A chip plant needs a wafer scrubber: a machine that washes particles off the front of 200 mm silicon wafers between process steps. An operator loads open cassettes; the rest is automatic. Some patterns are fragile, so nothing solid may touch the front, and the cleaning force must be adjustable. A contact-cleaning arm may be added later at each cleaning position, and three bake units beside the wafer handling. The machine runs round the clock in a clean room with air falling from the ceiling. In an emergency stop wafers must stay held, and nobody may reach a turning wafer.

Given by the plant: wafers 0.725 mm thick; 25-slot cassettes, slots 6.35 mm apart; 208 V three-phase; ultrapure water at 0.2 MPa; air at 0.6 MPa; vacuum at least 60 kPa below atmosphere; a 125 mm exhaust duct; a 32 mm drain. One end bolts to a neighbouring machine with four M10 bolts.

| Item | Target or limit |
|---|---|
| Yearly volume | 40 |
| Output, with a 90 s recipe | at least 50 wafers an hour |
| Particles of 0.2 micron and up | at least 90% removed, wafer dry |
| Wafers loaded at once | at least 90 |
| Lowest cassette seat above the floor | 900 ± 10 mm |
| Highest cassette seat | at most 1300 mm |
| Floor space, doors shut, with any loose box | 2.10 x 2.15 m |
| Goods lift, for each delivered piece | 1.8 x 1.6 m, 2.3 m high |
| Mass, dry | at most 850 kg |
| Room for each bake unit | at least 300 mm wide |
| Cost to build | at most €150,000 |
| One-off tooling, in all | at most €20,000 |

**Design reasoning**

**What 50 wafers an hour asks**

1. **Two cleaning stations.** Fifty an hour is one wafer every 72 s, and the recipe alone takes 90 s, so one station fails. Two stations give each wafer 144 s, which leaves 54 s for the exchange.

**Cleaning without touching**

2. **A water jet.** A brush touches the front. House water at 0.2 MPa leaves a nozzle at only √(2 × 200,000/1000) = 20 m/s. At 15 MPa it leaves at 173 m/s, and at 3 MPa at 77 m/s, so pressure sets the cleaning force. Each station has an air-driven 25:1 plunger pump, which makes up to 15 MPa from 0.6 MPa of air. Through a 0.15 mm sapphire nozzle the ideal flow is 0.18 L/min.

3. **One swinging arm per station.** Its pivot stands 232 mm from the spindle, and the jet is tilted 45 degrees. From the parked place, over a drained pot, the jet reaches the wafer's centre after 51 degrees of a 56 degree swing. The last 25 degrees before that cover the wafer's 100 mm radius.

4. **Vacuum chuck, 3000 rpm.** The rim then sees 314² × 0.1 = 9,900 m/s², about 1000 g, to throw water off. The chuck is 86 mm across. Its ring grooves alone have 1,870 mm², so 60 kPa holds with 112 N. A 53 g wafer lying 0.5 mm off centre pulls sideways with 0.053 × 314² × 0.0005 = 2.6 N, against about 22 N of friction at 0.2. The chuck is ESD-grade PEEK. The hollow 316 spindle runs in two 6004 bearings 251 mm apart.

5. **The cup moves and the spindle stays.** Lifting the chuck out of a fixed cup would carry motor, bearings and vacuum seal through the stroke. Instead an air cylinder of 20 mm bore lifts the cup 80 mm. Raised, its rim stands 24 mm above the wafer. Lowered, its highest splash guard is 10 mm below the chuck's face, so a hand can pass.

**Moving wafers in a narrow machine**

6. **Two robots.** One fixed robot in the middle of the lane would have to reach 1,225 mm to the farthest cassette, and its links would not turn in a lane with 216 mm from axis to wall. So a transport robot travels 710 mm past the stations, and an indexer robot serves the cassettes. They pass wafers hand to hand.

7. **Two hands on the transport robot.** One takes the clean wafer and the other lays down the new one in the same visit. Each is a 4 mm aluminium ring, open in front so that the chuck passes, with three PEEK pads that form a 200.8 mm pocket.

8. **Ball screws for travel.** The 20 mm lead would give 1 m/s at 3000 rpm. But over a 1,097 mm span, with a root near 17 mm, the whirling limit is about 15.1 × 10⁷ × 17/1097² = 2,100 rpm. So the controller holds long moves to 0.7 m/s unless a test allows more; the 54 s has room for that.

9. **Cassettes on two steps.** Four abreast, 338 mm apart, need a 1,386 mm stage and make the machine about 2,570 mm long, over the 2,150 mm limit. Two pairs, one 250 mm higher and behind the other, fit a 710 mm stage. The price is a 420 mm hoist in the indexer robot. Its blade is 2 mm thick under the wafer, in a free gap of 5.6 mm. A light beam on a U-shaped arm maps each cassette before the blade enters.

**Getting it into the building**

10. **Two docked frames.** A single frame 1,890 mm long does not fit the 1.8 m lift. The process frame is 1,165 mm long and the indexer frame 720 mm. Two 16 mm pins locate them. The mains, indexer supply and vacuum lines cross the joint and must be disconnected for moving.

11. **Welded tube with two machined pads.** A 20 mm steel bedplate over the process frame would weigh 1.35 × 1.165 × 0.02 × 7,850 = 247 kg. S235 tube with 4 mm walls carries two 10 mm pads instead, faced after welding and stress relief. The lane bears on the pads above the end posts. The front inner beam takes about 35 kg of the stations, and sags at most 343 × 1085³/(48 × 210,000 × 769,500) = 0.06 mm. Four 12 mm lugs take the neighbour's bolts.

**Dust, water and people**

12. **Drives low, top open.** Motors and screws lie below the wafers they serve, and the hood and lane are open above, so falling air carries dust down. Both cups exhaust through one 125 mm stub, and the cups' and pots' drains end under water in a trap.

13. **Stop without software.** The stop button and both door switches hold a contactor. It cuts the servo drives' mains and the switched 24 V for steppers, arm and air valves. The vacuum valves stay open without current. Door locks release 5 s later.

**Making 40 a year**

- Cups: turned from PP. A mould for one 320 mm cup part would probably use up the tooling allowance, for 80 parts a year.
- Frames: sawn tube, welded; S235 powder coated below, 304 above.
- Panels: 304 or painted DC01 sheet, laser-cut and folded. Windows: 3 mm amber PVC, doors 5 mm, all routed.
- Decks, brackets, carriages and links: 6061, milled; the decks and lane brackets are anodised. Screw holes face few sides, so many need only one setting and a drill jig.
- Metal parts made for the clean water: 316; the jet head, hub and arm and the rinse nozzles are electropolished.
- Bought: servo motors, hollow actuators, ball screws, rails, pumps, valves, filters, sensors, interlocks and switchgear. At this volume none is worth making.

**Order of assembly**

1. Weld, face and coat the frames; dock them.
2. Fit the filter tray, pumps, ducts, utility plate and raceways.
3. Wire both control boxes on the bench. Slide the main one into its cradle.
4. Fit the indexer bed, mast and arm, threading the arm's wires as it is built.
5. Build the lane with its robot on the bench and lower it on the pads.
6. Build each station on its deck, bolt it in, then fit the pots, which would block access earlier.
7. Lower tower and hood; add indexer frame, stages, doors and apron.
8. Close the boxes; test earth and insulation, leak-test, flush and teach positions.

**Check against the brief**

- Output of 50 an hour: to be tested; the exchange may take 54 s, and the times of its moves have yet to be added up.
- Particle removal and dryness: to be tested.
- Adjustable cleaning force: met; the air regulator on each pump sets its jet's pressure.
- Nothing solid on the front: met; chuck and blade hold the back, the hands the edge.
- Wafers loaded: met, 100.
- Cassette seats: met, 900 and 1,150 mm on the feet as set.
- Floor space: met, 1.88 x 1.92 m with stop button, belt cover and the loose control box.
- Goods lift: met; the process module is 1.60 x 1.20 m and 2.09 m high on its timbers.
- Mass: met, estimated at 750 kg.
- Bake units: width met, 330 mm between posts. Access missed: the tower's wall towards the lane is closed from 1,196 mm above the floor up, where the hands work, and must be opened when the units come. The openings' height and outline have to be worked out from the units' wafer seats; the model has none.
- Contact-cleaning arm: each station has a 12 mm mounting plate; the arm's room and reach are to be tested.
- Neighbour's bolts: open. The four lugs are there, but the travel belt's cover stands 32 mm proud of the lugs and the catches on the sill 14 mm, so the neighbour must leave room for them. The plant has to be asked whether it does; otherwise cover and catches must move back.
- Exhaust and drain: met; the stub fits the 125 mm duct and the outlet is 32 mm across.
- 208 V three-phase: the wiring and the 200 V servo motors suit it; the input ranges of drives and power supplies have to be confirmed.
- Running round the clock: not shown. Fifty an hour make 438,000 wafers a year, and the lives of pump seals, belts, bearings and drag chains have to be worked out for that.
- Wafers held in a stop: met on the chucks and the blade while the plant's vacuum lasts. On the hands they only lie in their pockets; to be tested with the robot coasting into its end stop.
- No reach to a turning wafer: missed, docked or not. The near end is open until the neighbouring machine closes it: even from the base, up through the lane, the way to the near wafer is only about 560 + 130 = 690 mm. Until then panels must be screwed over lane and base. The indexer's far end is open too, above a rail 720 mm from the floor that a body can lean over, and needs a fixed panel. The elbow alone could swing the blade's tip about 40 mm past that end, so the panel's place and the arm's moves have to be worked out together. Over the cassettes the plan predicts a miss: from the stage's front edge round the hood's corner to the far wafer is about 480 + 200 = 680 mm, and an arm reaches 850 mm. A fixed screen must close that way, and its outline has to be worked out against the hands' sweep at the hand-over. Round the guard strip beside it the way is still about 600 + 170 + 200 = 970 mm; whether someone leaning in over the stage gets that far must be checked. Whether the spindles coast to rest within the doors' 5 s lock delay is to be tested, and in a power cut the magnetic locks let go at once. Spring-locked ones must replace them, which open only with current and once sensors find both spindles at rest. Places for the sensors and their monitor have to be worked out: the main box's 330 mm rail already carries 328 mm of switchgear. Panels, screen and locks must all be in before release; the model has none of them yet and still has the magnetic locks.
- Build cost and tooling, at 40 a year: not costed; a priced list of parts, labour and tooling must show before release whether €150,000 and €20,000 are kept. Turned cups, cut and folded sheet and bought axes serve both.

Weak spots that compactness brings, all still open: the arm's wires and tube flex on estimated radii of 13 and 11 mm and need a life test; if they fail it, the joints must give them wider bends. One hand's post passes the other hand by 3 mm. At the hand-over a hand passes a guard strip by an estimated 8 mm. Both gaps have to be worked out with sag, play and tolerances, and widened if these use them up.

design.py (build123d, millimetres) builds the pieces and their assembly, and ends with product, the parts list, where each made piece names the folder of its shop programs. Part 1 of 11:

FILE: design.py
"""Single-wafer spin scrubber for 200 mm wafers: two jet stations, a transport robot and a four-cassette indexer.

x runs from the operator's side to the service side, y from the open end to the indexer.
Repeated and bought pieces are built round their own origin, the others round their module's datum.
"""
import math
from collections import namedtuple
from functools import cache
from itertools import combinations

from build123d import *


X, Y, Z = Vector(1, 0, 0), Vector(0, 1, 0), Vector(0, 0, 1)
ADD, CUT = Mode.ADD, Mode.SUBTRACT
HERE = [Location()]
SIDES, ENDS = (-1, 1), ("Lower", "Upper")

# ---- Main sizes
WIDTH, LENGTH, HEIGHT = 1350, 1165, 2090
INDEXER_Y0, INDEXER_Y1 = 1170, 1890
INDEXER_Y = (INDEXER_Y0 + INDEXER_Y1) / 2
SHEET, PANE = 1.5, 3

# ---- Base frames
TIMBER = (250, 62, 112)
SILL_W, SILL_H, FRAME_WALL = 100, 50, 4
SILL_Z = TIMBER[2]
FLOOR_Z = SILL_Z + SILL_H
SILL_XS = (0, 435, 897, WIDTH - SILL_W)
FACE, DEPTH = 70, 40  # section of the end frames
POST_XS = (450, 912, WIDTH - FACE)
END_YS = (0, LENGTH - DEPTH)
MID_RAIL_Z, TOP_RAIL_Z, DECK_Z = 304, 765, 915
BEAM_Z = TOP_RAIL_Z + FACE
FRONT_BEAM_X, FRONT_POST_X, MID_POST_Y = 80, 65, 615
CAP_T, PAD_T, LUG_T = 3, 10, 12
FOOT_XS = (42, WIDTH - 42)
CATCH_XS, CATCH_Z = (197, 538, 772, 1235), 147
TIE_MOUNT_XS = (148, 563, 736, 1148)
INDEXER_TOP_Z = 775

# ---- Fluids and electrics
TRAY_X0, TRAY_X1, TRAY_Y0, TRAY_Y1, TRAY_Z = 105, 446, 60, 1105, 245
FILTER_XS, FILTER_Y, VALVE_Z = (162, 248, 334), 150, 492
DUCT, DUCT_WALL, DUCT_Y, DUCT_Z, DUCT_END_X = 130, 4, 855, 595, 1432
STUB_D = 125
UTILITY_X = 1332
SHELF_Z = 640
DUCT_PAD = (40, 30, 12)
PUMP_PAN, PUMP_PLATE_T, PAN_RIM, SUMP_DEPTH, PUMP_BASE = (492, 430), 25, 30, 15, 124
UNION_TRAY, SCREEN_XS, SCREEN_TOP = (80, 320), (770, 955), 480
NIPPLE, JET_VALVE_L, JET_FILTER_L, DUMP_VALVE_L = (12, 10), 40, 80, 62  # M12 x 1.5 ports
TRAP, TRAP_Y0, TRAP_CAP_T = (60, 130), 320, 15
DRAIN_D, DRAIN_BORE, DOWNPIPE_TOP, OUTLET_Y, OUTLET_Z = 32, 27.2, 1110, 940, 268
RACEWAY, RACEWAY_WINDOW_YS = (60, 40), (410, 1030)
CONTROLLER, FLOOR_BOX = (470, 190, 468), (365, 275, 310)
CASE_T, GEAR_PLATE_DEPTH, DIMPLE_D, DIMPLE_DEPTH = 2, 12, 22, 2.5
DIN_RAIL_L, ENTRY_CUT, FAN, FAN_HOLES = 330, (48, 146), (80, 20), 71.5
ENTRY_LIP = 2.5
BOARD, BOARD_POSTS, BOARD_HOLE, BOARD_RISE = (160, 120, 2), (100, 64), 4, 10

# ---- Wiring
TIE_HOLE, TIE_SPAN, TIE_EDGE = 5.5, 12, 6.5  # holes for 4.8 mm cable ties: across and apart; a bundle from a tube's corner
TIE_MOUNT, TIE_MOUNT_PEG, TIE_TUNNEL_XS = (44, 20, 18), 6.5, (7, 18)
TRUNKING, TRUNKING_WALL, TRUNKING_SLOT, TRUNKING_PITCH, TRUNKING_PEG = (240, 25, 60), 1.5, 10, 14, 4.5
RACEWAY_MOUTH, RACEWAY_TONGUE = 132, (115, 25, 75)
CABLE_HOLE = 14
RECEPTACLES = {"M8": (8, 8), "M12": (12, 10), "M17": (17, 4), "push-in": (9, 14)}  # across and high; M8 and M12 to IEC 61076-2

# ---- Hood, tower and indexer enclosure
TUBE, TUBE_WALL, WIDE_TUBE, LEG = 25, 2, 40, 30
HOOD_FRONT_X, HOOD_LANE_X, PORTAL_X = 75, 477, 920
HOOD_END_YS, HOOD_MID_YS, PARTITION_YS = (2, 1128), (494, 621), (500, 630)
HOOD_LEG_YS = (2, 562, 1123)
HOOD_LENGTH = HOOD_END_YS[1] + TUBE - HOOD_END_YS[0]
BAY_YS = (HOOD_END_YS[0] + TUBE, HOOD_MID_YS[1] + WIDE_TUBE)
BAY = HOOD_MID_YS[0] - BAY_YS[0]
HOOD_MID_Y = (HOOD_MID_YS[0] + BAY_YS[1]) / 2
HOOD_FOOT_Z, FOOT_BAR = 1120, (122, TUBE, 18)
HOOD_POST_Z = HOOD_FOOT_Z + FOOT_BAR[2]
WINDOW_Z, TRANSOM_ZS, TOP_Z = 1270, (1760, 1922), HEIGHT - TUBE
DOOR_T, DOOR_GAP, DOOR_SWING, HINGE_SPAN, HINGE_STRIP_T, MAGNET_T = 5, 3, 110, 480, 5, 4
APRON_X0, APRON_X1, APRON_Z0, APRON_Z1, FASCIA_Z = -50, 50, 1212, 1240, 950
TOWER_X0, TOWER_X1, TOWER_TUBE = 949, 1348, (50, 20)
TOWER_BAY, TOWER_TOP_Z, TOWER_SILL_Z = 350, 2088, 1200
TOWER_YS = (*(3 + k * TOWER_BAY for k in range(4)), 1143)
ROOF_HOLE, ROOF_PITCH = 10, (20, 14)

# ---- Spin stations, about the spindle's axis
STATION_X, STATION_YS = 280, (293, 927)
WAFER_D = 200
CHUCK_D, CHUCK_Z = 86, 1305
DECK_TOP, DECK_FLOOR = 940, 925
HOUSING_PILOT, HOUSING_FOOT, HOUSING_TOP, END_FLOAT = 48, 922, 1185, 0.2
SPINDLE_END, SPINDLE_BORE, SPINDLE_FOOT, SPINDLE_STEP, SPINDLE_SHOULDER, SPINDLE_TOP = 14, 5, 882, 894, 1262, 1292
SEAL_BLOCK_Z, SEAL_Z, SEAL_PORT_Z, O_RING_Z = 872, 893, 880, 1288
SEAL_FOOT_XS, SEAL_BLOCK_W, SEAL_PILOT = (28, 44), 32, 2
CHUCK_HUB_R, CHUCK_FOOT, CHUCK_SCREW_Z, CHUCK_GROOVE, CHUCK_GROOVE_RS = 15, 1268, 1278, (1.5, 0.6), range(6, 40, 4)
CHUCK_UNDER, SKIRT_R, SKIRT_ZS = 1299, 15, (1192, 1200)
CUP_R, CUP_MOUTH_R, CUP_STROKE = 160, 120, 80
CARRIER_Z, BASIN_Z, BASIN_TOP, BAFFLE_Z, RIM_Z = 1122, 1130, 1205, 1207, 1250
GUIDE_XS, CUP_CYLINDER_AT = (-105, 105), (0, 85)
PUSH_ROD_RISE, ROD_NUT = 30, (13, 4)  # the push rod's foot over the cylinder's shoulder, and the M8 nut under it
EXHAUST_AT, DRAIN_AT, POT_AT = (85, 62), (-85, 62), (100, 180)
EXHAUST_SPIGOT_D, DRAIN_SPIGOT_D = 50, 25
RINSE_TUBE, RINSE_FOOT, RINSE_STUD, UNION_GRIP = (5, 1), BASIN_Z - 32, (8, 16), 13
RINSE_BEND = (158, 20, 110, 14)  # rise, radius, angle and tip: it aims at the wafer's middle when the cup is up
BAFFLE_T, BACK_NOZZLE_D, BACK_NOZZLE_L, BACK_NOZZLE_GRIP = 6, 6, 14, 0.08
BAFFLE_RIM, BAFFLE_COLLAR, BARB, TUBE_GRIP = 2, 5, (3, 3.7, 3), 0.2  # the barb's neck, crest and length
JET_PIVOT, JET_REACH, JET_SWING = (-145, 181), 232, 56
JET_MOTOR_Z, JET_MOTOR_L, JET_BEARING_ZS, JET_STAND_BACK, JET_RETAINER_T, JET_FLAT = 1218, 88, (1247, 1262), 33, 4, 1
POT_Z0, POT_Z1, POT_R, POT_DRAIN_Z = 1220, 1345, 164, 1176
POT_POST, POT_SEAT_Z, POT_PORT_D = 25, DECK_TOP - 3, 7.8  # the port grips an 8 mm drain tube
SIDE_PLATE_Y = -268

# ---- Lane and transport robot, about the robot's axis
LANE_X, ROBOT_Y, ROBOT_YS = 720, 857, (250, 960)
BRACKET_YS, BRACKET_T = (2, 1133), 20
LANE_GAUGE, LANE_RAIL_Z = 395, 990
LANE_Y0 = BRACKET_YS[0] + BRACKET_T
LANE_LENGTH = BRACKET_YS[1] - LANE_Y0
TRAVEL_SCREW_X, TRAVEL_SCREW_Z = 595, 1055
CARRIAGE_Z, CARRIAGE_T, CARRIAGE_L = 1018, 12, 180
ABSORBER_X, ABSORBER_D, ABSORBER_REACH, ABSORBER_STROKE, ABSORBER_BITE, OVERRUN = 550, 14, 80, 16, 18, 3  # M14 x 1.5
COLUMN_Z, COLUMN_Y, LIFT_SCREW_Y = 705, 34, -30
LIFT_RANGE, LIFT_NUT_Z, TURN_Z = (-15, 85), 760, 1125
TRAVEL_CHAIN_X, TRAVEL_CHAIN_Y, TRAVEL_LINKS = 850, 665, (10, 2)
HEAD_Z, HEAD_T, HEAD_R, HEAD_COVER_Z, HEAD_COVER_T = 1195, 8, 213, 1240, 2
HEAD_TOP = HEAD_Z + HEAD_T
HAND_STROKE, HAND_T, HAND_ZS = 355, 4, (1296, 1280)
HAND_RAIL_Y, HAND_BELT_Y, HAND_BLOCK_X = 52, 24, 172
HAND_MOTOR_X, HAND_IDLER_X = 185, -204
POST_L, POST_W, POST_GAP, TENON_W, TENON_H, TENON_PLAY = 14, 21, 3, 4, 3.5, 0.02  # a hand's post passes the other hand with this gap
BELT_CLAMP_XS, BELT_SLOT, BELT_TOOTH, BELT_PITCH = (164, 174), (1, 6), 1.2, 2  # GT2
RING_X, RING_R0, RING_R1, PAD_ANGLES = -85, 106, 122, (-122, 0, 122)
HAND_POST = (149, RING_R1 + POST_GAP + POST_W / 2)
POCKET_R = WAFER_D / 2 + 0.4  # wafer pocket 200.8
PAD_ARC, PAD_LEAD_IN = 38, 1.5
BOW_Y, BOW_Z = 152, 1320

# ---- Indexer
STAGE, STAGE_X, STAGE_Z = (295, 710, 10), 20, 970
STEP_X, STEP_Z = 305, 250
SEAT_X, SEAT_PITCH, GUIDE_GAP = 138, 338, 206  # open 200 mm cassette, H-bar down
CASSETTE_Z = 8  # its H-bar and end face lie this high over the stage, and its first wafer 25.4 higher
SEAT_PAD_STUD, SEAT_PAD_RELIEF = (6, 10), (4.6, 2)
MAPPER_X, MAPPER_Y, MAPPER_STROKE = 129, 314, 180
MAPPER_FOOT_Z, MAPPER_TAIL_Z, MAPPER_SLIDER_Z, MAPPER_SLIDER_L = -265, -256, -225, 34
PICKER_X, PICKER_XS, PICKER_STROKE = 960, (600, 1000), 420
BED_X0, BED_X1, BED_T, BED_GAUGE = 435, 1240, 15, 380
BED_TOP = FLOOR_Z + BED_T
FEED_CHAIN_X, FEED_CHAIN_Y, FEED_LINKS = 760, 290, (7, 2)
FEED_SCREW_Y, FEED_SCREW_Z, SADDLE_Z, SADDLE_L = -105, 239, 202, 200
FEED_ABSORBER_YS, FEED_ABSORBER_Z, STRIKER_W = (FEED_SCREW_Y, -42), 209, 32  # at the tail block and at the feed plate
MAST, MAST_BASE_Z, MAST_CAP_Z, MAST_TOP = 34, 274, 850, 865
MAST_WALL_X, MAST_RIB_X, HOIST_SCREW_X, HOIST_NUT_Z = 45, 6, -42, 334
MAST_BORE, MAST_WINDOW_ZS, LOOP_POCKET_ZS, MAST_INLET, MAST_OUTLET_Z = 16, (410, 490), (310, 630), (30, 55, 700), 845
LINK, LINK_T, LINK_ANGLE, BLADE_REACH = 160, 12, 70, 220
SHOULDER_Z, LINK_RISE, LINK_HOLE_X = 915, 15, 94

# ---- Catalogue sizes
CAP, BUTTON, GRUB, STOPPER = "ISO4762", "ISO7380", "ISO4026", "stopper bolt"
PITCH = {3: 0.5, 4: 0.7, 5: 0.8, 6: 1, 8: 1.25, 16: 2}
CLEARANCE = {3: 3.4, 4: 4.5, 5: 5.5, 6: 6.6, 8: 9}
HEADS = {  # across, high, key
    CAP: {3: (5.5, 3, 2.5), 4: (7, 4, 3), 5: (8.5, 5, 4), 6: (10, 6, 5), 8: (13, 8, 6)},
    BUTTON: {3: (5.7, 1.65, 2), 4: (7.6, 2.2, 2.5), 5: (9.5, 2.75, 3)},
    GRUB: {3: (3, 0, 1.5), 4: (4, 0, 2)},
}
Screws = namedtuple("Screws", "kind d length grip sink places")
Rail = namedtuple("Rail", "w h pitch first used screw screw_l seat top gap block_w block_l along across bite")
RAIL_12 = Rail(12, 8, 25, 16.5, range(0, 16, 5), 3, 8, 3.5, 13, 3, 27, 34.7, 15, 20, 3)
RAIL_15 = Rail(15, 15, 60, 10, (0, 3, 7, 10, 14, 17), 4, 16, 9.7, 28, 4.3, 34, 61.4, 26, 26, 4)
RAIL_SEAT, STOPPER_D = 3, 10
Bearing = namedtuple("Bearing", "bore outside width race")
B608, B6001, B6002, B6004 = Bearing(8, 22, 7, 12.5), Bearing(12, 28, 8, 17.1), Bearing(15, 32, 9, 20.4), Bearing(20, 42, 12, 27)
TIGHT, SLIP = 0.01, 0.03  # on a diameter: a bearing's k5 and K6 seats, and a fit that goes on by hand
SMALL_TIGHT = 0.007  # k5 on a shaft under 10 mm
SEAL_JOURNAL, SHAFT_SEAL, O_RING, O_RING_GROOVE, BALL_BUSH = 12, (24, 7), (11.6, 1.5), (2, 1.2), (12, 21, 57)
Servo = namedtuple("Servo", "square circle screw spigot spigot_h flange shaft shaft_l length holes")
SERVO_100, SERVO_200 = Servo(40, 46, 4, 30, 2.5, 5, 8, 25, 118, 2), Servo(60, 70, 5, 50, 3, 7.5, 14, 30, 80, 4)
SERVO_400 = SERVO_200._replace(length=100)
Support = namedtuple("Support", "journal square circle pilot flange length")
FK10, FK15 = Support(10, 42, 42, 34, 10, 29), Support(15, 52, 50, 40, 15, 34)
Drive = namedtuple("Drive", "d lead support end tail nut_d nut_l flange flat nut_circle nut_angle screw motor centres motor_turn")
FAST_DRIVE = Drive(20, 20, FK15, 12, B6002, 39, 47, 62, 46, 50, 30, 5, SERVO_200, 135, 0)
FEED_AXIS_DRIVE = FAST_DRIVE._replace(motor_turn=180)
LIFT_DRIVE = Drive(12, 4, FK10, 8, B608, 24, 40, 40, 30, 32, 45, 4, SERVO_100, 60, 225)
DRIVE_PLATE, NUT_PLATE_T, NUT_PLATE_EDGE, LOCK_NUT_L, SPIN_CENTRES, TAKE_UP = 6, 6, 6, 5, FAST_DRIVE.centres, 3
PAN_T, PAN_DEPTH = 1, 25
Pulley = namedtuple("Pulley", "profile teeth d flange flange_t face hub_l hub_wall screw belt belt_t")
DRIVE_PULLEY, HAND_PULLEY = Pulley("HTD 3M", 30, 27.9, 32, 1.2, 10.3, 7.5, 6, 4, 9, 1.3), Pulley("GT2", 20, 12.2, 16, 1, 7, 7, 5.5, 3, 6, 1)
PULLEY_GAP, SET_SCREW_L, SHAFT_FLAT, FLAT_L = 0.5, 5, 0.5, 15
Actuator = namedtuple("Actuator", "square length output rise bolts screw_l bore")
TURN_ACTUATOR, ARM_ACTUATOR = Actuator(75, 59, 56, 11, 62, 70, 14), Actuator(50, 42, 34, LINK_RISE, 41, 45, 13)
STEPPER, STEPPER_HOLES = 42.3, 31  # NEMA 17
CHAIN_OUTSIDE, CHAIN_INSIDE, CHAIN_R, CHAIN_PITCH, CHAIN_END = (23, 48), (18, 37), 75, 31, 30
CHAIN_COMB = (20, 4.5)  # the tooth on the fixed bracket, to which the cables are tied: its length and top
CHAIN_SEAT = 2  # the moving end's bracket holds the chain this far off its carriage
SENSOR_L, SENSOR_REACH, SENSOR_NUT = 40, 20, 4  # M8 x 1 barrel, from its face to its connector and to its lock nut
Module = namedtuple("Module", "w h d nose shoulder poles lever tiers")  # for a 35 mm top-hat rail, EN 60715
TERMINAL_ROW, CONTACTOR = Module(56, 48, 42, 33, 31.5, 8, 0, (14, 27)), Module(54, 85, 97, 51, 68, 6, 0, (40,))
MAINS_TERMINALS, EARTH_TAB = TERMINAL_ROW._replace(w=84, poles=12), (6.3, 0.8, 10)
MAIN_BREAKER, CONTROL_BREAKER = Module(53.4, 85, 68, 45, 44, 3, 48, (28,)), Module(35.6, 85, 68, 45, 44, 2, 30, (28,))
SAFETY_RELAY, RAIL_SUPPLY = Module(45, 100, 115, 80, 95, 8, 0, (42, 64, 76, 88)), Module(63, 125, 113, 100, 100, 4, 0, (60,))
TWIN_DRIVE_W, TRIPLE_DRIVE_W, DRIVE_H, DRIVE_D = 70, 85, 168, 135
DRIVE_SOCKETS = {"mains": (1, 110, 9, 21), "bus": (1, 60, 7, 16), "motor": (-1, 112, 18, 9), "input": (-1, 60, 7, 12)}  # above or below, from the back, wide, deep
DRIVE_SOCKET_XS, DRIVE_TONGUE = {2: (-17, 17), 3: (-26, 0, 26)}, (46, 104, 4)
ISOLATOR, ISOLATOR_PLATE, ISOLATOR_THROW, ISOLATOR_POLE_PITCH = (55, 74, 58), (64, 8), 90, 15
ISOLATOR_NECK, ISOLATOR_NECK_L, ISOLATOR_SHAFT, ISOLATOR_HUB, ISOLATOR_GRIP = 22, 5, 8, 34, 12
PADLOCK_HOLE, PADLOCK_AT = 7, (-25, 24)
PANEL_HOLE, PANEL_KEYWAY = 22.3, (3.2, 13)  # for a 22 mm operator, IEC 60947-5-1
Grommet = namedtuple("Grommet", "hole bore panel outside flange")
FILTER_GROMMET, SIGNAL_GROMMET = Grommet(20, 15, 2, 25, 2), Grommet(8, 5, SHEET, 12, 1.8)


# ---- Places

def lay(origin, x_dir, z_dir):
    return Location(Plane(origin, x_dir=x_dir, z_dir=z_dir))


def grid(xs, ys, zs):
    return [(x, y, z) for x in xs for y in ys for z in zs]


def spots(xs, ys, zs):
    return [Pos(p) for p in grid(xs, ys, zs)]


def both(v):
    return (-v, v)


def polar(r, angle, z):
    return (r * math.cos(math.radians(angle)), r * math.sin(math.radians(angle)), z)


def circle(d, z, angles=(45, 135, 225, 315)):
    return [polar(d / 2, a, z) for a in angles]


def each(outer, *inner):
    """The inner places, repeated in each outer one."""
    return [a * b for a in outer for b in inner]


def by_edge(point, face, edge):
    """A cable tie's seat on a face, whose bundle runs beside the edge that lies this way from it."""
    return lay(point, edge.cross(face), face)


def round_corner(seat):
    """The like seat on the other side of a tube's corner."""
    return seat * by_edge((0, TIE_EDGE, -TIE_EDGE), Y, Z)


def screws(kind, d, length, grip, way, points, on=HERE, sink=0):
    """Screws whose heads bear at the points and whose shanks point along way, clear for grip and then in thread."""
    return Screws(kind, d, length, grip, sink, each(on, *(Location(Plane(p, z_dir=-way)) for p in points)))


def within(outer, group):
    return group._replace(places=each(outer, *group.places))


def rail_screws(rail, on=HERE, pick=slice(None), kind=CAP):
    return screws(kind, rail.screw, rail.screw_l, rail.seat, -Z, [(rail.first + k * rail.pitch, 0, rail.seat) for k in rail.used[pick]], on, rail.h)


def middle_screws(rail, on):
    return rail_screws(rail, on, slice(1, -1))


def rail_stoppers(rail, on):
    """The bolts at a rail's ends, whose urethane heads stop the blocks."""
    return rail_screws(rail, on, slice(0, None, len(rail.used) - 1), STOPPER)


def block_screws(rail, length, on=HERE, sink=0):
    grip = length - rail.bite
    return screws(CAP, rail.screw, length, grip, -Z, grid(both(rail.along / 2), both(rail.across / 2), [rail.top + grip]), on, sink)


def servo_screws(motor, on=HERE, plate=DRIVE_PLATE):
    """They pass through the motor's flange and the slots of its plate, into a nut plate."""
    grip = motor.flange + plate
    length = next(size for size in (16, 20, 25) if size >= grip + motor.screw)
    return screws(CAP, motor.screw, length, grip, -Z, circle(motor.circle, motor.flange, range(45, 360, 360 // motor.holes)), on)


def motor_of(drive, seat):
    return seat * Pos(drive.centres, 0, 0) * Rot(0, 0, drive.motor_turn)


def nut_plate_of(drive, seat):
    return seat * Pos(drive.centres, 0, -DRIVE_PLATE)


def belt_side(place, plate=DRIVE_PLATE):
    """Where a pulley begins, behind the plate that carries its shaft."""
    return place * Pos(0, 0, -plate - PULLEY_GAP)


def belt_of(drive, seat):
    return belt_side(seat)


def support_screws(drive, on=HERE):
    flange = drive.support.flange
    return screws(CAP, drive.screw, 4 * drive.screw, flange, -Z, circle(drive.support.circle, flange), on)


def nut_screws(drive, on=HERE):
    return screws(CAP, drive.screw, 20, 10, Z, circle(drive.nut_circle, 0, [a + k for a in (0, 180) for k in both(drive.nut_angle)]), on)


def stepper_screws(grip, on=HERE, bite=3):
    return screws(CAP, 3, grip + bite, grip, -Z, grid(both(STEPPER_HOLES / 2), both(STEPPER_HOLES / 2), [grip]), on)


def output_screws(unit, on=HERE, grip=4, sink=12):
    return screws(CAP, 4, grip + 6, grip, -Z, circle(unit.output - 10, unit.rise + grip), on, sink)


def chain_screws(on=HERE, length=5):
    skin = (CHAIN_OUTSIDE[0] - CHAIN_INSIDE[0]) / 2
    return screws(BUTTON, 4, length, skin, -Z, grid([-CHAIN_END / 2], both(14), [skin]), on)


def case_screws(unit, way, on=HERE):
    """Screws through an actuator's case, into what lies below it (-Z) or above it (Z)."""
    sink = unit.length + 7 - unit.screw_l if unit.screw_l < unit.length + 7 else 0
    z = -sink if way == -Z else sink - unit.length
    return screws(CAP, 4, unit.screw_l, unit.length - sink, way, grid(both(unit.bolts / 2), both(unit.bolts / 2), [z]), on, sink)


# ---- Features, used inside BuildPart

def block(x0, x1, y0, y1, z0, z1, mode=ADD):
    with Locations((min(x0, x1), min(y0, y1), min(z0, z1))):
        Box(abs(x1 - x0), abs(y1 - y0), abs(z1 - z0), align=Align.MIN, mode=mode)


def rods(d, starts, way, length, mode=ADD):
    with Locations(*(Location(Plane(p, z_dir=way)) for p in starts)):
        Cylinder(d / 2, length, align=(Align.CENTER, Align.CENTER, Align.MIN), mode=mode)


def holes(d, starts, way, depth):
    rods(d, starts, way, depth, CUT)


def disc(d, z0, z1, mode=ADD, at=(0, 0)):
    rods(d, [(*at, z0)], Z, z1 - z0, mode)


def tie_holes(seats, wall, on=HERE, sides=SIDES):
    """Holes for a cable tie astride each seat, whose x runs along the bundle and z out of the face. Beside an edge, one hole will do."""
    for seat in each([on[0].inverse()], *seats):
        holes(TIE_HOLE, [(seat * Pos(0, side * TIE_SPAN / 2, 0)).position for side in sides], -seat.z_axis.direction, wall)


def corner_tie_holes(seats, wall, on):
    """A hole at each side of a tube's corner, through which a cable tie is pushed straight."""
    for seat in each([on.inverse()], *seats):
        tie_holes([seat, round_corner(seat)], wall, sides=[-1])


def receptacle(kind, *mouths):
    across, high = RECEPTACLES[kind]
    for mouth in mouths:
        rods(across, [mouth.position], -mouth.z_axis.direction, high + 1)


def header(mouth, length, width, depth, mode=ADD):
    """The shroud of a row of contacts, or the recess that it lies in."""
    with Locations(mouth):
        Box(length, width, depth, align=(Align.CENTER, Align.CENTER, Align.MAX), mode=mode)


def snap_pegs(hole, wall, places):
    """Split pegs along z, whose barbs catch behind a wall."""
    with Locations(*places):
        Cylinder(hole / 2 - 0.05, wall, align=(Align.CENTER, Align.CENTER, Align.MIN))
        with Locations((0, 0, wall)):
            Cone(hole / 2 + 0.45, hole / 2 - 0.8, 4, align=(Align.CENTER, Align.CENTER, Align.MIN))
        Box(1.2, 2 * hole, wall + 4, align=(Align.CENTER, Align.CENTER, Align.MIN), mode=CUT)


def outline(plane, corners):
    """A sketch through corners (u, v), or (u, v, radius) where it is rounded."""
    with BuildSketch(plane) as shape:
        turn = sum(a[0] * b[1] - a[1] * b[0] for a, b in zip(corners, [*corners[1:], corners[0]]))
        Polygon(*(c[:2] for c in (corners if turn > 0 else corners[::-1])), align=None)
        for radius in sorted({c[2] for c in corners if len(c) > 2 and c[2]}):
            fillet([shape.vertices().sort_by_distance((c[0], c[1], 0))[0] for c in corners if c[2:] == (radius,)], radius)
    return shape.sketch


def prism(axis, start, end, corners, mode=ADD):
    """An outline extruded along an axis. Its corners are (y, z) along X, (x, z) along Y and (x, y) along Z."""
    plane = Plane.YZ.offset(start) if axis == X else Plane.XZ.offset(-start) if axis == Y else Plane.XY.offset(start)
    extrude(outline(plane, corners), amount=end - start, dir=axis, mode=mode)


def oblong(u0, u1, v0, v1, radius):
    return [(u0, v0, radius), (u1, v0, radius), (u1, v1, radius), (u0, v1, radius)]


def turned(profile, mode=ADD):
    """A profile of (radius, z) revolved about z."""
    revolve(outline(Plane.XZ, profile), Axis.Z, mode=mode)


def sector(r0, r1, start, end, z0, z1, mode=ADD):
    section = outline(Plane.XZ.rotated((0, 0, start)), oblong(r0, r1, z0, z1, 0))
    revolve(section, Axis.Z, end - start, mode=mode)


def slots(length, width, centres, angle, depth):
    with BuildSketch(*(Plane(c) for c in centres)) as cut:
        SlotOverall(length, width, rotation=angle)
    extrude(cut.sketch, amount=-depth, mode=CUT)


def take_up(width, places, way, depth):
    """Slots along way, in which a motor is drawn back to tension its belt; each is cut along its place's -z."""
    with BuildSketch(*(Plane(p.position, x_dir=way, z_dir=-p.z_axis.direction) for p in places)) as cut:
        SlotCenterToCenter(TAKE_UP, width)
    extrude(cut.sketch, amount=depth, mode=CUT)


def rail_seats(rail, places, start, end):
    """Grooves whose flanks align the rails, from start to end along each rail."""
    with Locations(*each(places, Pos(start, 0, 0))):
        Box(end - start, rail.w + 0.1, RAIL_SEAT, align=(Align.MIN, Align.CENTER, Align.MIN), mode=CUT)


def tail_seat(bearing, place, t):
    """A wall's seat for the bearing at a ball screw's free end, in which the outer ring slides as the screw grows."""
    holes(bearing.outside + SLIP, [place.position], place.z_axis.direction, bearing.width + 0.5)
    holes(bearing.outside - 4, [place.position], place.z_axis.direction, t)


def folded(axis, start, end, line, t):
    """Sheet with one face on the line and its metal to the left of it, bent to an inside radius of t."""
    ways = [(Vector(b) - Vector(a)).normalized() for a, b in zip(line, line[1:])]
    right, left = [], []
    for point, before, after in zip(line, [ways[0], *ways], [*ways, ways[-1]]):
        back = Vector(point) + Z.cross(before + after) * (t / (1 + before.dot(after)))
        turn = before.cross(after).Z
        radii = (0, 0) if abs(turn) < 1e-6 else (2 * t, t) if turn > 0 else (t, 2 * t)
        right.append((*point, radii[0]))
        left.append((back.X, back.Y, radii[1]))
    prism(axis, start, end, right + left[::-1])


def perforated(x0, x1, y0, y1, z, t, d, centres):
    rim = Wire.make_polygon([(x0, y0, z), (x1, y0, z), (x1, y1, z), (x0, y1, z)])
    extrude(Face(rim, [Wire.make_circle(d / 2, Plane((x, y, z))) for x, y in centres]), amount=t, dir=Z)


def bore_for(group, on, d, top, depth):
    places = [seat.inverse() * place * Pos(0, 0, top) for seat in on for place in group.places]
    distinct = {tuple(round(v, 2) + 0 for v in (*p.position, *p.z_axis.direction)): p for p in places}
    with Locations(*distinct.values()):
        Cylinder(d / 2, depth, align=(Align.CENTER, Align.CENTER, Align.MAX), mode=CUT)


def clear(*groups, on=HERE):
    """Clearance holes and counterbores for these screws, in a piece that stands at the places on."""
    for group in groups:
        bore_for(group, on, CLEARANCE[group.d], 0, group.grip)
        if group.sink:
            bore_for(group, on, HEADS[group.kind][group.d][0] + 1, group.sink, group.sink)


def tap(*groups, on=HERE, pitches=3):
    """Tapped holes for these screws, so many pitches deeper than their tips."""
    for group in groups:
        bore_for(group, on, group.d, -group.grip, group.length - group.grip + pitches * PITCH[group.d])


# ---- Stock pieces, with their origin at a corner

def make_tube(size, wall, on=HERE, tapped=(), cleared=()):
    """A sawn length of rectangular tube."""
    along = size.index(max(size))
    w, h = (s for k, s in enumerate(size) if k != along)
    with BuildPart() as tube:
        prism((X, Y, Z)[along], 0, size[along], oblong(0, w, 0, h, 1.5 * wall))
        prism((X, Y, Z)[along], 0, size[along], oblong(wall, w - wall, wall, h - wall, wall / 2), CUT)
        tap(*tapped, on=on)
        clear(*cleared, on=on)
    return tube.part


def make_flat(size, on=HERE, cleared=(), tapped=(), radius=2):
    """A flat sheet, pane or bar with rounded corners."""
    across = size.index(min(size))
    w, h = (s for k, s in enumerate(size) if k != across)
    with BuildPart() as flat:
        prism((X, Y, Z)[across], 0, size[across], oblong(0, w, 0, h, radius))
        clear(*cleared, on=on)
        tap(*tapped, on=on)
    return flat.part


# ---- Standard parts and bought units

@cache
def make_screw(kind, d, length):
    across, high, key = HEADS[kind][d]
    with BuildPart() as screw:
        tip = [(0, -length), (0.4 * d, -length), (d / 2, 0.1 * d - length), (d / 2, 0)]
        head = {CAP: [(across / 2, 0), (across / 2, 0.9 * high), (across / 2 - 0.1 * high, high)], BUTTON: [(across / 2, 0), (across / 2, 0.3 * high), (0.65 * key, high)], GRUB: []}
        turned([*tip, *head[kind], (0, high)])
        prism(Z, high - 0.4 * d, high, [p[:2] for p in circle(key / math.cos(math.pi / 6), 0, range(0, 360, 60))], CUT)
    return screw.part


def make_stopper(d, length):
    with BuildPart() as stopper:
        turned([(0, -length), (d / 2, -length), (d / 2, 0), (3.5, 0), (3.5, 6), (STOPPER_D / 2, 6), (STOPPER_D / 2, 15, 1), (0, 15)])
        prism(Z, 9, 15, [p[:2] for p in circle(3 / math.cos(math.pi / 6), 0, range(0, 360, 60))], CUT)
    return stopper.part


def hexagon(flats, z0, z1):
    prism(Z, z0, z1, [p[:2] for p in circle(flats / math.cos(math.pi / 6), 0, range(0, 360, 60))])


def make_nut(d, flats, high):
    with BuildPart() as nut:
        hexagon(flats, 0, high)
        disc(d, 0, high, CUT)
    return nut.part


def make_ring(bore, outside, length):
    with BuildPart() as ring:
        turned(oblong(bore / 2, outside / 2, 0, length, 0))
    return ring.part


def make_inner_ring(bearing):
    return make_ring(bearing.bore, bearing.race, bearing.width)


def make_outer_ring(bearing):
    return make_ring(bearing.race + 0.1, bearing.outside, bearing.width)


def make_o_ring():
    bore, cord = O_RING
    with BuildPart() as ring:
        Torus((bore + cord) / 2, cord / 2)
    return ring.part


def make_grommet(size):
    """The panel's outer face lies on z = 0."""
    bore, hole, rim, top, bottom = size.bore / 2, size.hole / 2, size.outside / 2, size.flange, -size.panel - size.flange
    with BuildPart() as grommet:
        turned([(bore, top, 0.4), (rim, top, 0.7), (rim, 0), (hole, 0), (hole, -size.panel), (rim, -size.panel), (rim, bottom, 0.7), (bore, bottom, 0.4)])
    return grommet.part


def make_barrel_sensor():
    """The lock nut's front lies on z = 0, and the face looks up."""
    with BuildPart() as sensor:
        disc(8, SENSOR_REACH - SENSOR_L, SENSOR_REACH)
        hexagon(13, -SENSOR_NUT, 0)
    return sensor.part


def make_hose_barb():
    """Its shoulder lies on z = 0, and the tube comes from above."""
    with BuildPart() as barb:
        turned([(0, -4), (2.5, -4), (2.5, 4), (1.4, 4), (1.4, 7), (1.8, 7), (1.3, 10), (0, 10)])
        hexagon(7, 0, 4)
        disc(1.8, -4, 10, CUT)
    return barb.part


def make_drag_chain(lower, upper, comb=False):
    """So many links run along +x from the fixed end's bracket on z = 0 to the loop, and back above."""
    (high, wide), (room, gap), turn = CHAIN_OUTSIDE, CHAIN_INSIDE, lower * CHAIN_PITCH
    middle, bends = CHAIN_R + high / 2, int(math.pi * CHAIN_R / CHAIN_PITCH)
    links = [Pos(turn - (k + 0.5) * CHAIN_PITCH, 0, middle + side * CHAIN_R) for side, count in zip(SIDES, (lower, upper)) for k in range(count)]
    links += [Pos(turn, 0, middle) * Rot(0, 180 * (k + 0.5) / bends, 0) * Pos(0, 0, CHAIN_R) for k in range(bends)]
    with BuildPart() as chain:
        for h, w, mode in ((high, wide, ADD), (room, gap, CUT)):
            with BuildSketch(Plane((turn, 0, middle), X, -Y)) as band:
                Circle(CHAIN_R + h / 2)
                Circle(CHAIN_R - h / 2, mode=CUT)
                split(bisect_by=Plane.YZ)
                for side, count in zip(SIDES, (lower, upper)):
                    with Locations((0, side * CHAIN_R)):
                        Rectangle(count * CHAIN_PITCH + CHAIN_END, h, align=(Align.MAX, Align.CENTER))
            extrude(band.sketch, amount=w / 2, both=True, mode=mode)
        with Locations(*links):
            Box(0.5 * CHAIN_PITCH, gap, 1.5 * high, mode=CUT)
        for side in SIDES:
            holes(10, [(link * Pos(0, side * wide / 2, 0)).position for link in links], -side * Y, 0.8)
        holes(CLEARANCE[4], grid([turn - upper * CHAIN_PITCH - CHAIN_END / 2], both(14), [middle]), Z, middle)
        holes(8, grid([-CHAIN_END / 2], both(14), [high / 2]), Z, high)
        if comb:
            block(-CHAIN_END - CHAIN_COMB[0], 3 - CHAIN_END, -4, 4, 2, CHAIN_COMB[1])
        clear(chain_screws())
    return chain.part


CHAIN_BRACKET_SCREWS = screws(BUTTON, 4, 10, 5, -Z, grid((7, CHAIN_END - 7), [-CHAIN_OUTSIDE[1] / 2 - 9], [5]))


def make_chain_bracket():
    """It is screwed on z = 0, and its cheeks take the pivots of a drag chain's last link."""
    top, inside = CHAIN_SEAT + CHAIN_OUTSIDE[0], CHAIN_OUTSIDE[1] / 2 + 0.5
    cheek = [(inside + 2, top), (inside, top), (inside, CHAIN_SEAT - 0.5)]
    with BuildPart() as bracket:  # without the pivots
        prism(X, 0, CHAIN_END, [(-inside - 16, 0), (inside + 2, 0), *cheek, *((-y, z) for y, z in cheek[::-1]), (-inside - 2, 5), (-inside - 16, 5)])
        clear(CHAIN_BRACKET_SCREWS)
    return bracket.part


def rail_section(rail, play=0):
    side = [(rail.w / 2 + play, 0), (rail.w / 2 + play, 0.5 * rail.h), (0.4 * rail.w + play, 0.65 * rail.h), (rail.w / 2 + play, 0.8 * rail.h), (rail.w / 2 + play, rail.h + play)]
    return side + [(-y, z) for y, z in side[::-1]]


def make_rail(rail, length):
    with BuildPart() as bar:  # the holes without screws are capped flush
        prism(X, 0, length, rail_section(rail))
        clear(rail_screws(rail))
    return bar.part


@cache
def make_rail_block(rail):
    with BuildPart() as runner:
        prism(X, -rail.block_l / 2, rail.block_l / 2, oblong(*both(rail.block_w / 2), rail.gap, rail.top, 0.5))
        prism(X, -rail.block_l / 2, rail.block_l / 2, rail_section(rail, 0.04), CUT)
        tap(block_screws(rail, 10), pitches=1)
    return runner.part


def servo_socket(motor, angled=False):
    """The mouth of the one receptacle for power, brake and encoder; an angled one looks to the rear."""
    y = motor.square / 2 + 13
    return lay((0, y, motor.length - 4), X, Z) if angled else lay((0, y, motor.length - 24), X, Y)


def make_servo_case(motor, angled=False):
    """The flange's face lies on z = 0 and the shaft points down."""
    half = motor.square / 2
    with BuildPart() as case:
        prism(Z, 0, motor.length, oblong(-half, half, -half, half, 3))
        holes(2.6 * motor.screw + 2, circle(motor.circle + 3, motor.flange), Z, motor.length)
        holes(CLEARANCE[motor.screw], circle(motor.circle, 0), Z, motor.flange)
        disc(motor.spigot, -motor.spigot_h, 0)
        block(-9, 9, half, half + (22 if angled else 9), motor.length - 40, motor.length - 8)
        receptacle("M17", servo_socket(motor, angled))
        disc(motor.shaft + 0.1, -motor.spigot_h, 10, CUT)
        disc(motor.shaft + 10.1, 9.95, 40.05, CUT)
    return case.part


def shaft_flat(d, z0, z1, depth=SHAFT_FLAT):
    """The seat of a set screw, on a shaft's +x side."""
    block(d / 2 - depth, d, -d, d, z0, z1, CUT)


def make_servo_shaft(motor):
    with BuildPart() as shaft:
        disc(motor.shaft, -motor.shaft_l, 10)
        disc(motor.shaft + 10, 10, 40)
        shaft_flat(motor.shaft, -motor.shaft_l, FLAT_L - motor.shaft_l)
    return shaft.part


def make_nut_plate(drive):
    """It hangs below z = 0 and slides with its motor as the belt is tensioned; the belt leaves by its open side."""
    group, gap = servo_screws(drive.motor, [Pos(0, 0, DRIVE_PLATE) * Rot(0, 0, drive.motor_turn)]), DRIVE_PULLEY.flange + 2
    x, y = (round(max(p.position.dot(way) for p in group.places)) + NUT_PLATE_EDGE for way in (X, Y))
    with BuildPart() as plate:
        prism(Z, -NUT_PLATE_T, 0, oblong(-x, max(x, gap / 2 + NUT_PLATE_EDGE), -y, y, 3))
        slots(x + gap, gap, [(-x / 2, 0, 0)], 0, NUT_PLATE_T)
        tap(group)
    return plate.part


def make_large_nut_plate():
    return make_nut_plate(FAST_DRIVE)


def make_small_nut_plate():
    return make_nut_plate(LIFT_DRIVE)


def stepper_socket(length, sealed=False):
    return lay((0, 0, -length - 8), X, -Z) if sealed else lay((-STEPPER / 2 - 4, 0, 6 - length), Y, -X)


def make_stepper_case(length, shaft, sealed=False):
    """The flange's face lies on z = 0 and the shaft points up."""
    with BuildPart() as case:
        prism(Z, -length, 0, oblong(*both(STEPPER / 2), *both(STEPPER / 2), 5))
        disc(22, 0, 2)
        if sealed:
            receptacle("M8", stepper_socket(length, sealed))
        else:
            header(stepper_socket(length), 16, 6, 4)  # JST PH
        disc(shaft + 0.1, -8, 2, CUT)
        disc(20.1, -28.05, -7.95, CUT)
        tap(stepper_screws(5))
    return case.part


def make_stepper_shaft(d, length, flat):
    with BuildPart() as shaft:
        disc(20, -28, -8)
        disc(d, -8, length)
        shaft_flat(d, length - FLAT_L, length, flat)
    return shaft.part


TURN_SOCKET, ARM_SOCKET = lay((52, 24, -47), X, -Y), lay((-ARM_ACTUATOR.square / 2 - 2, 0, -20), Y, -X)  # M17 and JST PH


def make_actuator_case(unit, way):
    """The case's top lies on z = 0, and the output flange stands above it."""
    with BuildPart() as case:
        prism(Z, -unit.length, 0, oblong(*both(unit.square / 2), *both(unit.square / 2), 3))
        if unit == TURN_ACTUATOR:
            header(TURN_SOCKET * Pos(-3, 0, -4), 24, 18, 9)
            receptacle("M17", TURN_SOCKET)
        else:
            header(ARM_SOCKET, 11, 6, 2)
        disc(unit.output + 0.1, -6, 0, CUT)
        disc(unit.output + 6.1, -20.05, -5.95, CUT)
        disc(unit.bore, -unit.length, 0, CUT)
        clear(case_screws(unit, way))
    return case.part


def make_actuator_output(unit):
    with BuildPart() as output:
        disc(unit.output + 6, -20, -6)
        disc(unit.output, -6, unit.rise)
        disc(unit.bore, -20, unit.rise, CUT)
        tap(output_screws(unit))
    return output.part


def make_ball_screw(drive, reach):
    """z = 0 is the drive plate's inner face, and the floating bearing's shoulder lies at reach."""
    shoulder = -DRIVE_PLATE - PULLEY_GAP
    with BuildPart() as screw:
        disc(drive.end, shoulder - 20, shoulder)
        disc(drive.support.journal, shoulder, drive.support.length)
        disc(drive.d, drive.support.length, reach)
        disc(drive.tail.bore + (SMALL_TIGHT if drive.tail.bore < 10 else TIGHT), reach, reach + drive.tail.width + 1)
        shaft_flat(drive.end, shoulder - 20, shoulder - 20 + FLAT_L)
    return screw.part


def make_ball_nut(drive):
    with BuildPart() as nut:
        disc(drive.flange, 0, 10)
        block(*both(drive.flange), *both(drive.flat / 2), 0, 10, Mode.INTERSECT)
        disc(drive.nut_d, 10, drive.nut_l)
        disc(drive.d + 0.1, 0, drive.nut_l, CUT)
        clear(nut_screws(drive))
    return nut.part


def make_support_housing(drive):
    """It floats on its screws until the nut has been run up to it, and so takes its line from the rails."""
    unit = drive.support
    with BuildPart() as housing:
        prism(Z, 0, unit.flange, oblong(*both(unit.square / 2), *both(unit.square / 2), 5))
        disc(unit.pilot, unit.flange, unit.length - 2)
        disc(unit.journal + 7.1, 0, unit.length, CUT)
        disc(unit.journal + 13.1, 5.95, 22.05, CUT)
        clear(support_screws(drive))
    return housing.part


def make_support_inner(unit):
    """Its lock nut draws the bearings against the screw's shoulder."""
    with BuildPart() as inner:  # inner rings, collars and lock nut as one
        hexagon(unit.journal + 6, -LOCK_NUT_L, -0.5)
        disc(unit.journal + 5, -0.5, 0)
        disc(unit.journal + 7, 0, unit.length)
        disc(unit.journal + 13, 6, 22)
        disc(unit.journal, -LOCK_NUT_L, unit.length, CUT)
    return inner.part


def hub_middle(size):
    return -(2 * size.flange_t + size.face + size.hub_l / 2) * Z

def make_pulley(size, bore):
    """It hangs below z = 0, hub down."""
    root, rim, hub, t, low = size.d / 2, size.flange / 2, bore / 2 + size.hub_wall, size.flange_t, -2 * size.flange_t - size.face
    with BuildPart() as pulley:
        turned([(0, low), (rim, low), (rim, low + t), (root, low + t), (root, -t), (rim, -t), (rim, 0), (0, 0)])
        disc(2 * hub, low - size.hub_l, low)
        disc(bore, low - size.hub_l, 0, CUT)
        for way in (X, Y):
            holes(size.screw, [hub_middle(size)], way, hub)
    return pulley.part


def make_set_screws(size, bore):
    """The pair that comes with a pulley: one bears on the shaft's flat, the other a quarter turn on."""
    screw = make_screw(GRUB, size.screw, SET_SCREW_L)
    with BuildPart() as pair:
        with Locations(*(Location(Plane(hub_middle(size) + way * (bore / 2 - flat + SET_SCREW_L), z_dir=way)) for way, flat in ((X, SHAFT_FLAT), (Y, 0)))):
            add(screw)
    return pair.part


def make_belt(size, centres):
    """It lies on a pulley at the origin, and on another along x."""
    with BuildPart() as belt:
        with BuildSketch(Plane((centres / 2, 0, -size.flange_t - size.face / 2))):
            SlotCenterToCenter(centres, size.d + 2 * size.belt_t)
            SlotCenterToCenter(centres, size.d, mode=CUT)
        extrude(amount=size.belt / 2, both=True)
    return belt.part


def motor_slots(motor, place, way, plate=DRIVE_PLATE):
    group = servo_screws(motor, [place], plate)
    take_up(motor.spigot + 0.5, [place], way, plate)
    take_up(CLEARANCE[motor.screw], group.places, way, group.grip)


def drive_holes(drive, place):
    """Threads for a screw support and slots for its motor in a drive plate."""
    holes(drive.support.journal + 12, [place.position], -place.z_axis.direction, DRIVE_PLATE)
    motor_slots(drive.motor, motor_of(drive, place), place.x_axis.direction)
    tap(support_screws(drive, [place]))


def make_belt_pan(x0, x1, y0, y1, reach, group, place):
    """It closes a belt in under its drive plate, on z = 0; its flange runs out to y = reach."""
    with BuildPart() as pan:
        folded(X, x0 + 3, x1 - 3, [(y0, -1), (y0, -PAN_DEPTH), (y1, -PAN_DEPTH), (y1, -PAN_T), (reach, -PAN_T)], PAN_T)
        folded(Y, y0 + 3, y1 - 3, [(x0, -1), (x0, -PAN_DEPTH), (x1, -PAN_DEPTH), (x1, -1)], PAN_T)
        clear(group, on=[place])
    return pan.part


NUT_BLOCK_SCREWS = screws(CAP, 5, 20, CARRIAGE_T, -Y, grid(both(27), [25 + CARRIAGE_T], [37]))


def make_nut_block():
    """It takes a 20 mm ball nut along z, and stands on its +y face."""
    with BuildPart() as seat:
        prism(Z, 10, FAST_DRIVE.nut_l, [(-34, 25), (34, 25), (34, -25, 6), (-34, -25, 6)])
        disc(FAST_DRIVE.nut_d + 0.5, 10, FAST_DRIVE.nut_l, CUT)
        tap(nut_screws(FAST_DRIVE), NUT_BLOCK_SCREWS)
    return seat.part


# ---- Base frames

END_SILLS = spots([0], (0, LENGTH - SILL_W, INDEXER_Y0, INDEXER_Y1 - SILL_W), [SILL_Z])
LONG_SILLS = spots(SILL_XS, [SILL_W], [SILL_Z])
CROSS_SILLS = spots(SILL_XS, [INDEXER_Y0 + SILL_W], [SILL_Z])
END_POSTS, (*DOCK_POSTS, UTILITY_POST) = (spots(POST_XS, [y], [FLOOR_Z]) for y in END_YS)
SIDE_POSTS = [*spots([FRONT_POST_X], (DEPTH + 8, MID_POST_Y, LENGTH - 2 * DEPTH - 8), [FLOOR_Z]), Pos(WIDTH - DEPTH, MID_POST_Y, FLOOR_Z)]
TOP_RAILS = spots([FRONT_BEAM_X], END_YS, [TOP_RAIL_Z])
LANE_MID_RAILS = spots([POST_XS[0] + FACE], END_YS, [MID_RAIL_Z])
FRONT_BEAM, REAR_BEAM = ([Pos(x, CAP_T, BEAM_Z)] for x in (FRONT_BEAM_X, WIDTH - DEPTH))
INNER_BEAMS = spots(POST_XS[:2], [CAP_T], [BEAM_Z])
FRONT_PAD, REAR_PAD = ([Pos(x + 5, 0, DECK_Z - PAD_T)] for x in POST_XS[:2])
FEET = each(END_SILLS, *spots(FOOT_XS, [SILL_W / 2], [0]))
TIMBERS = [Pos(1271, 112, 0) * Rot(0, 0, 56), Pos(20, 177, 0) * Rot(0, 0, 138)]
TIMBERS += [*each(spots((150, WIDTH - 150), [INDEXER_Y0], [0]), Rot(0, 0, 90)), *spots((200, WIDTH - 200), [INDEXER_Y1 - SILL_W / 2], [0])]
CATCHES = spots(CATCH_XS, [0], [CATCH_Z])
TIE_MOUNTS = spots(TIE_MOUNT_XS, [DEPTH / 2], [TOP_RAIL_Z])
POST_MOUNT = lay((POST_XS[0] + FACE / 2, DEPTH, 690), X, -Y)
INDEXER_SIDE_YS = (INDEXER_Y0, INDEXER_Y1 - TUBE)
INDEXER_POSTS = [*spots((STAGE_X, 580), (INDEXER_Y0, INDEXER_Y1 - DEPTH), [FLOOR_Z]), Pos(WIDTH - DEPTH, INDEXER_Y0, FLOOR_Z)]
INDEXER_RAILS = spots([STAGE_X], INDEXER_SIDE_YS, [INDEXER_TOP_Z - DEPTH])
DOCK_PLATES = spots((330, 1150), [LENGTH - 55], [FLOOR_Z])
DOCK_PINS, DOCK_PIN_D = [lay((x + FACE / 2, LENGTH, 751), X, Y) for x in POST_XS[:2]], 16
MID_RAIL_TIES = [by_edge((x, DEPTH, MID_RAIL_Z + FACE / 2 + side * (FACE / 2 - TIE_EDGE)), Y, side * Z) for x, side in zip((700, 690), SIDES)]
TOP_RAIL_TIES = [by_edge((x, DEPTH, TOP_RAIL_Z + TIE_EDGE), Y, -Z) for x in (660, 530, 400, 1130)]
BEAM_TIES = [[by_edge((x + TIE_EDGE, y, BEAM_Z), -Z, -X) for y in (160, 330, 500, 680, 790, 960)] for x in POST_XS[:2]]
TIE_BARS = spots((STAGE_X, WIDTH - DEPTH), [INDEXER_Y0 + TUBE], [INDEXER_TOP_Z - 20])
TIE_BAR_TIES = [[lay((WIDTH - DEPTH / 2, y, INDEXER_TOP_Z - 20), Y, -Z) for y in ys] for ys in ((1490, 1290), (1680, 1780))]
INDEXER_FACES = ((INDEXER_Y0 + TUBE, Y), (INDEXER_Y1 - TUBE, -Y))
INDEXER_RAIL_TIES = [[by_edge((x, y, INDEXER_TOP_Z - DEPTH + TIE_EDGE), face, -Z) for x in (1220, 1040, 770, 530, 270, 1140)] for y, face in INDEXER_FACES]

CATCH_SCREWS = screws(BUTTON, 3, 8, 2, Y, grid(both(17), [-2], [0]))
DOCK_SCREWS = screws(CAP, 6, 12, 6, -Z, grid([30], (15, 100), [6]))
DOCK_BOLTS = screws(CAP, 8, 50, DEPTH - 6, Z, [(0, 0, -DEPTH)])


def make_timber():
    with BuildPart() as timber:
        Box(*TIMBER, align=(Align.CENTER, Align.CENTER, Align.MIN))
    return timber.part


def make_end_sill():
    with BuildPart() as sill:
        add(make_tube((WIDTH, SILL_W, SILL_H), FRAME_WALL))
        holes(30, grid(FOOT_XS, [SILL_W / 2], [0]), Z, SILL_H)
        tap(within(CATCHES, CATCH_SCREWS), on=END_SILLS[:1])
        tap(within(DOCK_PLATES, DOCK_SCREWS), on=END_SILLS)
    return sill.part


def make_lug(width, height, hole):
    with BuildPart() as lug:
        prism(Y, 0, LUG_T, oblong(0, width, 0, height, 1))
        holes(12, [(hole[0], 0, hole[1])], Y, LUG_T)
    return lug.part


def make_levelling_foot():
    with BuildPart() as foot:  # with its lock nut as one
        turned([(0, -34), (15, -34, 2), (15, -26, 3), (8, -22), (8, 58), (0, 58)])
        hexagon(24, -14.8, 0)
    return foot.part


def make_catch():
    with BuildPart() as catch:
        prism(Y, -2, 0, oblong(-22, 22, -8, 8, 3))
        for side in SIDES:
            prism(X, side * 8 - 5, side * 8 + 5, [(-2, -7), (-2, 7), (-14, 7, 5), (-14, -7, 5)])
        clear(CATCH_SCREWS)
    return catch.part


def make_tie_mount():
    (x0, x1), ys, high = both(TIE_MOUNT[0] / 2), both(TIE_MOUNT[1] / 2), TIE_MOUNT[2]
    with BuildPart() as mount:
        prism(Y, *ys, [(x0, 0), (x1, 0), (x1, -high, 4), (x0, -high, 4)])
        for side in SIDES:
            block(*(side * x for x in TIE_TUNNEL_XS), *ys, -12, -7, CUT)
        snap_pegs(TIE_MOUNT_PEG, FRAME_WALL, HERE)
    return mount.part


def peg_holes(mounts, on):
    for mount in each([on.inverse()], *mounts):
        holes(TIE_MOUNT_PEG, [mount.position], mount.z_axis.direction, FRAME_WALL)


def make_foot_boss():
    return make_ring(16, 29.8, SILL_H)


def make_sill_cap():
    return make_flat((CAP_T, SILL_W - 2 * FRAME_WALL, SILL_H - 2 * FRAME_WALL))


def make_long_sill():
    return make_tube((SILL_W, LENGTH - 2 * SILL_W, SILL_H), FRAME_WALL, LONG_SILLS, [CRADLE_SCREWS, PUMP_PLATE_SCREWS, FRAME_EARTH_SCREW, within(DUCT_STANDS, STAND_SCREWS)])


def make_cross_sill():
    return make_tube((SILL_W, INDEXER_Y1 - INDEXER_Y0 - 2 * SILL_W, SILL_H), FRAME_WALL, CROSS_SILLS, [within(BED, BED_SCREWS), within(INLET, INLET_SCREWS), INDEXER_EARTH_SCREW])


def make_end_post():
    with BuildPart() as post:
        add(make_tube((FACE, DEPTH, TOP_RAIL_Z - FLOOR_Z), FRAME_WALL, END_POSTS, [SHELF_SIDE_SCREWS]))
        peg_holes([POST_MOUNT], END_POSTS[0])
    return post.part


def make_dock_post():
    with BuildPart() as post:
        add(make_tube((FACE, DEPTH, TOP_RAIL_Z - FLOOR_Z), FRAME_WALL, DOCK_POSTS, cleared=[within(DOCK_PINS, DOCK_BOLTS)]))
        holes(DOCK_PIN_D, [(DOCK_POSTS[0].inverse() * DOCK_PINS[0]).position], -Y, FRAME_WALL)
    return post.part


def make_dock_pin():
    """Welded in the indexer's rail with both frames level, it enters a reamed hole in the dock post, and a bolt draws its collar against the post."""
    nose, tail, gap = DOCK_PIN_D / 2 - SLIP, DOCK_PIN_D / 2 - 0.1, INDEXER_Y0 - LENGTH
    with BuildPart() as pin:
        turned([(4, -6), (nose - 1, -6), (nose, -4), (nose, 0), (12, 0), (12, gap), (tail, gap), (tail, gap + FRAME_WALL), (4, gap + FRAME_WALL)])
    return pin.part


def make_utility_post():
    return make_tube((FACE, DEPTH, TOP_RAIL_Z - FLOOR_Z), FRAME_WALL, [UTILITY_POST], [UTILITY_POST_SCREW])


def make_side_post():
    return make_tube((DEPTH, DEPTH, BEAM_Z - FLOOR_Z), FRAME_WALL, SIDE_POSTS, [TRAY_SCREWS, UTILITY_SCREWS, FRONT_RACEWAY_SCREWS])


def make_lane_mid_rail():
    with BuildPart() as rail:
        add(make_tube((POST_XS[1] - POST_XS[0] - FACE, DEPTH, FACE), FRAME_WALL, LANE_MID_RAILS, [within(STRUT, STAND_SCREWS)]))
        corner_tie_holes(MID_RAIL_TIES, FRAME_WALL, LANE_MID_RAILS[0])
    return rail.part


def make_rear_mid_rail():
    return make_tube((POST_XS[2] - POST_XS[1] - FACE, DEPTH, FACE), FRAME_WALL)


def make_lower_front_lug():
    return make_lug(34, 120, (13, 95))


def make_lower_rear_lug():
    return make_lug(54, 115, (22, 90))
